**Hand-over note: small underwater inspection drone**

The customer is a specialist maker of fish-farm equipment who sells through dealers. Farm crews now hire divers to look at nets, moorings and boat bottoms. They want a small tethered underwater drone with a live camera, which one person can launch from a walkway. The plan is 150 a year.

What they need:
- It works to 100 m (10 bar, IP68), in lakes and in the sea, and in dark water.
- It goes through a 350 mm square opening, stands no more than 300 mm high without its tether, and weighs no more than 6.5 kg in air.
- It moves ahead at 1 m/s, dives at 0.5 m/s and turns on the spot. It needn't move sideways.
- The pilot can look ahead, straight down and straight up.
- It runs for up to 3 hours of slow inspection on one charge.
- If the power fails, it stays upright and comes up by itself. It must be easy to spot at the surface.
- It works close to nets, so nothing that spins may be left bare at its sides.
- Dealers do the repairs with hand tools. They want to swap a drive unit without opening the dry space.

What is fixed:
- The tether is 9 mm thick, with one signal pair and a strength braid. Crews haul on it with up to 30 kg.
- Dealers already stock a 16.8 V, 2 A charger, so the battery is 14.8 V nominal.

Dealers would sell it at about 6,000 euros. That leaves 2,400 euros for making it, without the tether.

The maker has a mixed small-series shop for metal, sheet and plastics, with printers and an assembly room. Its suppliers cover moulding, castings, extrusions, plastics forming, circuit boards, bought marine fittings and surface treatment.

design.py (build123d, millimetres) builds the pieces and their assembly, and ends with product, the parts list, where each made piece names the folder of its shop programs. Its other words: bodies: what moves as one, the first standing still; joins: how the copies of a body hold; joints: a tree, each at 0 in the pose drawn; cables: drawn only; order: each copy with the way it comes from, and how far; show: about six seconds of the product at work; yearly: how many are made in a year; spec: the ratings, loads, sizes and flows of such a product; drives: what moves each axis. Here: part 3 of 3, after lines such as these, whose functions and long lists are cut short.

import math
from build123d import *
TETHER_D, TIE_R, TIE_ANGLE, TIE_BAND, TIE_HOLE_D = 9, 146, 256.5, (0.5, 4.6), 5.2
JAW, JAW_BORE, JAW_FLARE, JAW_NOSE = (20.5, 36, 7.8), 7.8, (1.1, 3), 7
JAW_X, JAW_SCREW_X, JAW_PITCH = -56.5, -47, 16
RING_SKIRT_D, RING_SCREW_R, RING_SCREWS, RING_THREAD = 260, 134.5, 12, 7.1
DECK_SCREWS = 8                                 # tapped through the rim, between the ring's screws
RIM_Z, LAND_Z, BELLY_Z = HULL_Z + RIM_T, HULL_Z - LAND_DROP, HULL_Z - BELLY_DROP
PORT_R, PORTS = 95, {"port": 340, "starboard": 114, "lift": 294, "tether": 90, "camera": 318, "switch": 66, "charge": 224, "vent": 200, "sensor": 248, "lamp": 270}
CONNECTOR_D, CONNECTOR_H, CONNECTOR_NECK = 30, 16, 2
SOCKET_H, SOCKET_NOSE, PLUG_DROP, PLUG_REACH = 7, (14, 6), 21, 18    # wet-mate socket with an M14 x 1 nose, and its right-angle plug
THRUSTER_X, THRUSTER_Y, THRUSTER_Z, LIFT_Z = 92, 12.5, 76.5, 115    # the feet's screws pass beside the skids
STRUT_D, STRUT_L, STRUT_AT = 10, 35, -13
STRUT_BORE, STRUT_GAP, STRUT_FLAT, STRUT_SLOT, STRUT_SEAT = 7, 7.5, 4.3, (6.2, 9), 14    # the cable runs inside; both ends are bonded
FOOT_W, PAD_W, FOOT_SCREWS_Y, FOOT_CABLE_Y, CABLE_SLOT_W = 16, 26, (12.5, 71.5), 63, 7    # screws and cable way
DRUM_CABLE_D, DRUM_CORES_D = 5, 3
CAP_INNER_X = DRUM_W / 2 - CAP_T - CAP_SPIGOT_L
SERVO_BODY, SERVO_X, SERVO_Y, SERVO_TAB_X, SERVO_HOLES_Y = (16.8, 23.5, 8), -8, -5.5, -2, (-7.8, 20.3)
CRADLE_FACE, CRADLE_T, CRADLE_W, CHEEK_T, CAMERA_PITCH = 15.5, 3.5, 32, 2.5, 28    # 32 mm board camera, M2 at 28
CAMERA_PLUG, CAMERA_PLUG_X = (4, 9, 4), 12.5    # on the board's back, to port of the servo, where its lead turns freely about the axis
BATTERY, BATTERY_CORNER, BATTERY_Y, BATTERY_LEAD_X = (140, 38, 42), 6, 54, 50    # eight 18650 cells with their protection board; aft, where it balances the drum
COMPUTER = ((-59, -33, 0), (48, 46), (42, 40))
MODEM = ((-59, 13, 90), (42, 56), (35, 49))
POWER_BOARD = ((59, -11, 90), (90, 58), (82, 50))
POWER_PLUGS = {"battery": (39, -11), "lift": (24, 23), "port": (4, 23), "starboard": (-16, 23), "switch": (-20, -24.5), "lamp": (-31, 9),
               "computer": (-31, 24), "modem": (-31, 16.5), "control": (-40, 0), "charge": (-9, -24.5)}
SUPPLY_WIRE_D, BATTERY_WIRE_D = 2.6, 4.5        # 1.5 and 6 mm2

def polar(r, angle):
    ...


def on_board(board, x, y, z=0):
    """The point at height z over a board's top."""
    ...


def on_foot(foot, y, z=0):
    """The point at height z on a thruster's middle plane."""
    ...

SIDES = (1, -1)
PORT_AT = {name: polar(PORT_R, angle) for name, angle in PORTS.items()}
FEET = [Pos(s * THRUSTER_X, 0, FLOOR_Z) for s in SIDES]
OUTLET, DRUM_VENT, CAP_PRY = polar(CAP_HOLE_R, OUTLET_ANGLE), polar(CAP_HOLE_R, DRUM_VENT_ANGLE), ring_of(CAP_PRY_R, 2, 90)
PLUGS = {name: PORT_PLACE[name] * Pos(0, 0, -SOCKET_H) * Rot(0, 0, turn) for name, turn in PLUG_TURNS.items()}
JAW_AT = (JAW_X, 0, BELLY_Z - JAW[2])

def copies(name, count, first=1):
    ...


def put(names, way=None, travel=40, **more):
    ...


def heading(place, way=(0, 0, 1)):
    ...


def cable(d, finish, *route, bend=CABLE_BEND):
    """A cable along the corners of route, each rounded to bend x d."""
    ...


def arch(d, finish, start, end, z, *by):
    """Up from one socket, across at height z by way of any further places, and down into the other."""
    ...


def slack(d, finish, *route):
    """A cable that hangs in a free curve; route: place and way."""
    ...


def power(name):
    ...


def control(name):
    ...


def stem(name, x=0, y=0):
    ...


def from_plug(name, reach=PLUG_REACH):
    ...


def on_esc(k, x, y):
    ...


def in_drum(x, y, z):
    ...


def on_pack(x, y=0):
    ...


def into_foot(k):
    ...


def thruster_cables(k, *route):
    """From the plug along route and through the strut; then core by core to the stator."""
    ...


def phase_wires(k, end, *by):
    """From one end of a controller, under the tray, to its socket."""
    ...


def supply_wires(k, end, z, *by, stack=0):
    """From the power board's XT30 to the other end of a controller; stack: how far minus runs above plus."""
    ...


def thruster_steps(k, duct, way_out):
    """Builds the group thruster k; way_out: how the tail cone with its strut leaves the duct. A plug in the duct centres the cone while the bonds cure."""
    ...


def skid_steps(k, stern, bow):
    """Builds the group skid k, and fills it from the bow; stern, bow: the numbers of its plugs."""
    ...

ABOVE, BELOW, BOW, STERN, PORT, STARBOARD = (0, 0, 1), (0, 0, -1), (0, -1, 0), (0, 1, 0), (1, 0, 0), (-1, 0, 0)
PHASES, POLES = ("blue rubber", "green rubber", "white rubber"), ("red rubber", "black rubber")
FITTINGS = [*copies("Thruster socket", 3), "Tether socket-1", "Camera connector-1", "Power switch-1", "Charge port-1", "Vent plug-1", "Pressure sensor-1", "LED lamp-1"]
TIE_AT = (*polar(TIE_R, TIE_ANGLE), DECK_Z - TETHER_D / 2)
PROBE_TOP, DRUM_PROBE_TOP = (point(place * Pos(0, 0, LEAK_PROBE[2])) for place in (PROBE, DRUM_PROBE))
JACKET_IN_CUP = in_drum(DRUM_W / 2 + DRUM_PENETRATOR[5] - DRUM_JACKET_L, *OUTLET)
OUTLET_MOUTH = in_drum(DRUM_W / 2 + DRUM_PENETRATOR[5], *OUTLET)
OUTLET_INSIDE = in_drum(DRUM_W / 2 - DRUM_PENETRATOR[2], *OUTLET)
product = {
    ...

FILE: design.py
    # Rails: battery 14.8 V, 40 A at most, through the power board's 40 A fuse, MOSFET switch and shunt; the power switch opens the MOSFETs and so cuts all drives.
    #   14.8 V switched: three motor controllers at 12.5 A peak, each behind its own 15 A fuse (XT30, 1.5 mm2); behind a 3 A fuse, the lamp and the 5 V converter.
    #   5 V, 3 A: computer, modem, control board, and through these the camera and the servo. 3.3 V on the control board: its sensors.
    #   Charging, 16.8 V 2 A: from the charge port through the power board's 3 A fuse and blocking diode. The port's contacts are dead without the charger.
    # Each stator: its motor controller, by three cores of 1 mm2 through a wet-mate socket; each controller takes its pulses from the control board. No encoders or brakes.
    # Servo: control board; camera: the computer's USB; both by the camera connector and the drum cable. Pressure sensor, both leak probes and the lamp's dimming: control board.
    # The drum cable's six cores: 5 V, ground, the USB pair, the servo's pulses and the drum's leak probe. All wet cables have polyurethane jackets, roughened where they are potted.
    # The lamp lights what lies ahead; the camera's own light turns with it, for the view downward.
    # Tether: one pair to the modem, then Ethernet to the computer, which talks to the control board by a serial lead.
    # The tether's jacket is extruded into its aramid braid, so that the jaws' ribs hold both. They take its 30 kg pull, and it lies slack from there to its plug.
    # A pull at right angles loads the tie with 416 N. The tether runs on to the surface; only its last length is drawn
    # The power switch and the pressure sensor end in JST GH plugs, the charge port and the lamp in XH plugs of 2 and 3 poles; the boards' other small sockets are PH.
    # The signal leads have two to six cores in one sleeve and end in a keyed plug; their cores and plugs aren't drawn
    "cables": [
        slack(TETHER_D, "#dde032 rubber", ((10, -218, 252), (-0.7, -0.05, -0.7)), ((-20, -221, 216), (-0.45, 0.1, -0.9)), ((-34, -205, 176), (-0.1, 0.65, -0.75)),
              ((-35, -168, 152), (0, 1, -0.25)), (TIE_AT, (*polar(-1, TIE_ANGLE - 2), 0)), ((-34, -100, 140), (-0.05, 1, -0.35)), ((-43, -58, 124), (-0.4, 1, -0.1)),
              *(((JAW_X, s * JAW[1] / 2, JAW_AT[2]), STERN) for s in (-1, 1)), ((-43, 48, 128), (0.8, 0.7, 0)), (from_plug("tether"), heading(PLUGS["tether"], STARBOARD))),
        arch(2.5, "orange rubber", stem("tether"), on_board(MODEM, 4, 23, 10), 214),
        *thruster_cables(0, from_plug("port", 76), on_foot(FEET[0], FOOT_CABLE_Y, 88), *into_foot(0)),
        *thruster_cables(1, on_foot(FEET[1], FOOT_CABLE_Y, LAND_Z - PLUG_DROP), *into_foot(1)),
        *thruster_cables(2, from_plug("lift", 66), (70, 0, LIFT_Z - STRUT_AT)),
        *phase_wires(0, 1),
        *phase_wires(1, 1, (-89, 65), (-68, 88)),
        *phase_wires(2, -1, (66, 14), (62, -44)),
        slack(DRUM_CABLE_D, "black rubber", (JACKET_IN_CUP, PORT), (OUTLET_MOUTH, PORT), ((61, -62, 66), (0.75, 0, 0.65)), ((79, -60, 98), (0, 0, 1)),
              ((*PORT_AT["camera"], LAND_Z - CONNECTOR_H + 1), ABOVE)),
        cable(DRUM_CORES_D, "grey rubber", JACKET_IN_CUP, OUTLET_INSIDE),
        cable(1.2, "white rubber", OUTLET_INSIDE, in_drum(3, *OUTLET), (3, *DRUM_PROBE_TOP[1:]), DRUM_PROBE_TOP),
        *[cable(1.2, colour, OUTLET_INSIDE, in_drum(x - 2, *OUTLET), in_drum(x, 23, -8), in_drum(x, SERVO_Y + SERVO_BODY[1], -2))
          for x, colour in ((5.6, "orange rubber"), (7, "red rubber"), (8.4, "brown rubber"))],
        # The camera's lead loops in the port cap's recess and meets its plug from the tilt axis, so that tilting asks for no more length.
        {"d": 2, "finish": "grey rubber", "through": [["frame", list(OUTLET_INSIDE), list(STARBOARD)], ["frame", list(in_drum(CAP_INNER_X, *OUTLET)), list(STARBOARD)],
                                                      ["frame", list(in_drum(3.3, 20.5, -16.3)), list(ABOVE)], ["frame", list(in_drum(CAP_INNER_X, 20.5, -9.6)), list(PORT)],
                                                      ["frame", list(in_drum(18, 15, -3)), [0, -0.8, 0.6]],
                                                      ["camera", list(in_drum(CAMERA_PLUG_X, CAMERA_PLUG[2] - CRADLE_FACE, 0)), list(BOW)]]},
        *[arch(BATTERY_WIRE_D, colour, on_pack(BATTERY_LEAD_X + 3.6 * s), on_board(POWER_BOARD, POWER_PLUGS["battery"][0], POWER_PLUGS["battery"][1] - 3.6 * s), 222)
          for s, colour in zip(SIDES, POLES)],
        arch(2.5, "red rubber", power("charge"), stem("charge"), 221),
        *supply_wires(0, -1, 215),
        *supply_wires(1, -1, 219, (28, 26), (0, 42), (-56, 36), stack=SUPPLY_WIRE_D),    # aft of the tunnel, clear of the control board's compass
        *supply_wires(2, 1, 218),
        arch(1.5, "white rubber", control("port"), on_esc(0, 0, 4), 210),
        arch(1.5, "white rubber", control("starboard"), on_esc(1, 0, 4), 210),
        arch(1.5, "white rubber", control("lift"), on_esc(2, 0, 4), 212),
        arch(2, "black rubber", power("switch"), stem("switch"), 213),
        arch(2.5, "red rubber", power("computer"), on_board(COMPUTER, 21, 8, 8.5), 216),
        arch(2, "red rubber", power("modem"), on_board(MODEM, -15, -4, 8), 219, (-35, -35)),
        arch(2, "grey rubber", power("control"), control("power"), 212),
        arch(2, "grey rubber", control("computer"), on_board(COMPUTER, 21, -2, 8.5), 211),
        cable(3, "grey rubber", on_board(COMPUTER, 7, -23.5, 7), on_board(COMPUTER, 7, -36, 7), on_board(COMPUTER, 7, -36, 28), on_board(MODEM, 0, -18, 28), on_board(MODEM, 0, -18, 13)),
        cable(2.5, "grey rubber", on_board(COMPUTER, -9, -23.5, 7), on_board(COMPUTER, -9, -33, 7), (-50, -74, 215), (*PORT_AT["camera"], 215), stem("camera")),
        arch(1.8, "orange rubber", control("drum"), stem("camera"), 208),
        arch(2, "green rubber", control("sensor"), stem("sensor"), 212),
        cable(1.5, "white rubber", control("leak"), (*control("leak")[:2], 205), (-30, -10, 205), (-25, 22, 205), (-25, 22, PROBE_TOP[2] + 6), (*PROBE_TOP[:2], PROBE_TOP[2] + 6), PROBE_TOP),
        arch(2.5, "red rubber", power("lamp"), stem("lamp"), 211),
    ],
    # Thrusters and tether are plugged in last, from outside; so each comes off, and the hull comes off the deck, with the hull shut.
    "order": [
        *thruster_steps(1, "Duct-1", [[0, 0, STRUT_SEAT + 1], [0, 70, 0]]),
        *thruster_steps(2, "Duct-2", [[0, 0, STRUT_SEAT + 1], [0, 70, 0]]),
        *thruster_steps(3, "Lift duct-1", [[-STRUT_SEAT - 1, 0, 0], [0, 0, -85]]),
        {"group": "lid", "steps": [put("Dome-1"), put("Tunnel-1", ABOVE, 120), put("Tunnel seal-1", BELOW, 15), put("Fin-1", ABOVE)]},
        {"group": "gimbal", "steps": [
            put("Servo carrier-1"), put(["Servo case-1", "Servo output-1"], BELOW, 20), put(copies("Servo screw", 2), STARBOARD, 20), put("Cradle-1", BOW),
            put(copies("Horn screw", 2), STARBOARD, 10), put("Camera-1", BOW), put(copies("Camera screw", 4), BOW, 25)]},
        {"group": "drum lid", "steps": [
            put("Port cap-1"), put("Cap seal-1", STARBOARD, 15), put("Outlet seal-1", PORT, 10), put("Drum penetrator-1", PORT, 20), put("Drum potting-1", in_place="poured"),
            put(["Leak probe-2", "Drum desiccant-1"], STARBOARD, 20)]},
        {"group": "drum", "steps": [
            put("Starboard cap-1"), put("Cap seal-2", PORT, 15), put("@gimbal", PORT), put(copies("Carrier screw", 2), PORT), put("Window-1", PORT, 50),
            put("@drum lid", PORT), put(copies("Drum tie", 2), PORT, 50), put("Drum vent screw-1", PORT, 15),
            put("Drum stand-1", PORT, 20), put("Drum stand-2", STARBOARD, 20), put(copies("Cap screw", 2), PORT, 20), put(copies("Cap screw", 2, 3), STARBOARD, 20)]},
        {"group": "hull", "steps": [
            put("Hull base-1"), put(copies("Port seal", len(PORTS)), BELOW, 10), put(FITTINGS, BELOW, 25), put(copies("Port nut", len(PORTS)), ABOVE, 20),
            put([*copies("Thermal pad", 3), "Leak probe-1", "Desiccant-1"], ABOVE, 20), put(copies("Motor controller", 3), ABOVE, 20),
            put(copies("Spacer", 2), ABOVE), put("Battery cage-1", ABOVE), put(copies("Cage screw", 2), ABOVE), put("Battery pad-1", ABOVE),
            put("Battery-1", ABOVE, 50), put("Battery strap-1", in_place="tied"),
            put(copies("Standoff", 4), ABOVE), put("Tray-1", ABOVE), put(copies("Tray screw", 4), ABOVE, 50),
            put(["Computer-1", "Modem-1", "Power board-1", "Control board-1"], ABOVE), put(copies("Board screw", 16), ABOVE, 25)]},
        {"group": "upper works", "steps": [
            put("Deck-1"), put(copies("Post", 4), BELOW), put(copies("Upper post screw", 4), ABOVE, 25), put("@hull", ABOVE, 60), put(copies("Deck screw", DECK_SCREWS), BELOW, 25),
            put("@thruster 3", BELOW), put(copies("Lift screw", 4), BELOW, 20),
            put("Dome seal-1", ABOVE, 70), put("@lid", ABOVE, 70), put("Clamp ring-1", ABOVE, 110), put(copies("Ring screw", RING_SCREWS), BELOW, 30)]},
        *skid_steps(1, 1, 4),
        *skid_steps(2, 2, 3),
        put("Lower plate-1"),
        put("@skid 1", BELOW), put("@skid 2", BELOW), put(copies("Hanger screw", 8), ABOVE, 20),

        put(copies("Trim weight", 2), BELOW), put(copies("Weight screw", 2), ABOVE, 25), put("Trim ball-1", BELOW, 15),
        put("@thruster 1", ABOVE), put("@thruster 2", ABOVE), put(copies("Foot screw", 4), BELOW),
        put("@drum", ABOVE), put(copies("Stand screw", 4), ABOVE, 12),
        put("@upper works", ABOVE, 100), put(copies("Lower post screw", 4), BELOW),
        *[put(name, path=[[0, 0, -SOCKET_NOSE[1] - 1], [100 * v for v in way]]) for name, way in zip([*copies("Thruster plug", 3), "Tether plug-1"], (PORT, STERN, BOW, STERN))],
        *[put(name, path=[[0, 0, -drop], [0, 150, 0]]) for name, drop in (("Tether jaw-1", 17), ("Tether jaw-2", 10))],
        put(copies("Jaw screw", 2), BELOW, 22), put("Tether tie-1", in_place="tied"),
    ],
    "show": [
        {"light": True, "seconds": 0.4},
        {"move": {"lift thruster": 1440}, "seconds": 1.2, "steady": True},
        {"move": {"port thruster": 1800, "starboard thruster": -1800, "camera tilt": 90}, "seconds": 1.6},
        {"move": {"port thruster": 3600, "starboard thruster": 0, "camera tilt": -90}, "seconds": 1.8},
        {"move": {"lift thruster": 0, "camera tilt": 0}, "seconds": 1.2},
    ],
    # It weighs 5.58 kg with its leads and displaces 5.65 litres: it is 0.06 kg light in fresh water, and rises if the power fails.
    # Trim: a slug in place of a spacer adds 22 g, from -88 to +264 g in all; seven more slugs meet the sea's 153 g. Two more brass weights at the stern add 150 g.
    # Moving one spacer of each skid to the other end trims the pitch by 1.2 degrees. A skid opens when the two screws of one hanger are out.
    # The centre of buoyancy stands 38 mm above the centre of mass, which rights it with up to 2.1 N m and keeps it level within a degree at rest.
    "spec": {"size": [306, 306, 296], "grams": 5000, "volts": 14.8, "ip": 68, "run_hours": 3,
             "loads": [{"in": "Dome-1", "bar": 10}, {"on": "Tether jaw-1", "newtons": 294, "way": list(BOW), "at": list(JAW_AT)}]},
}
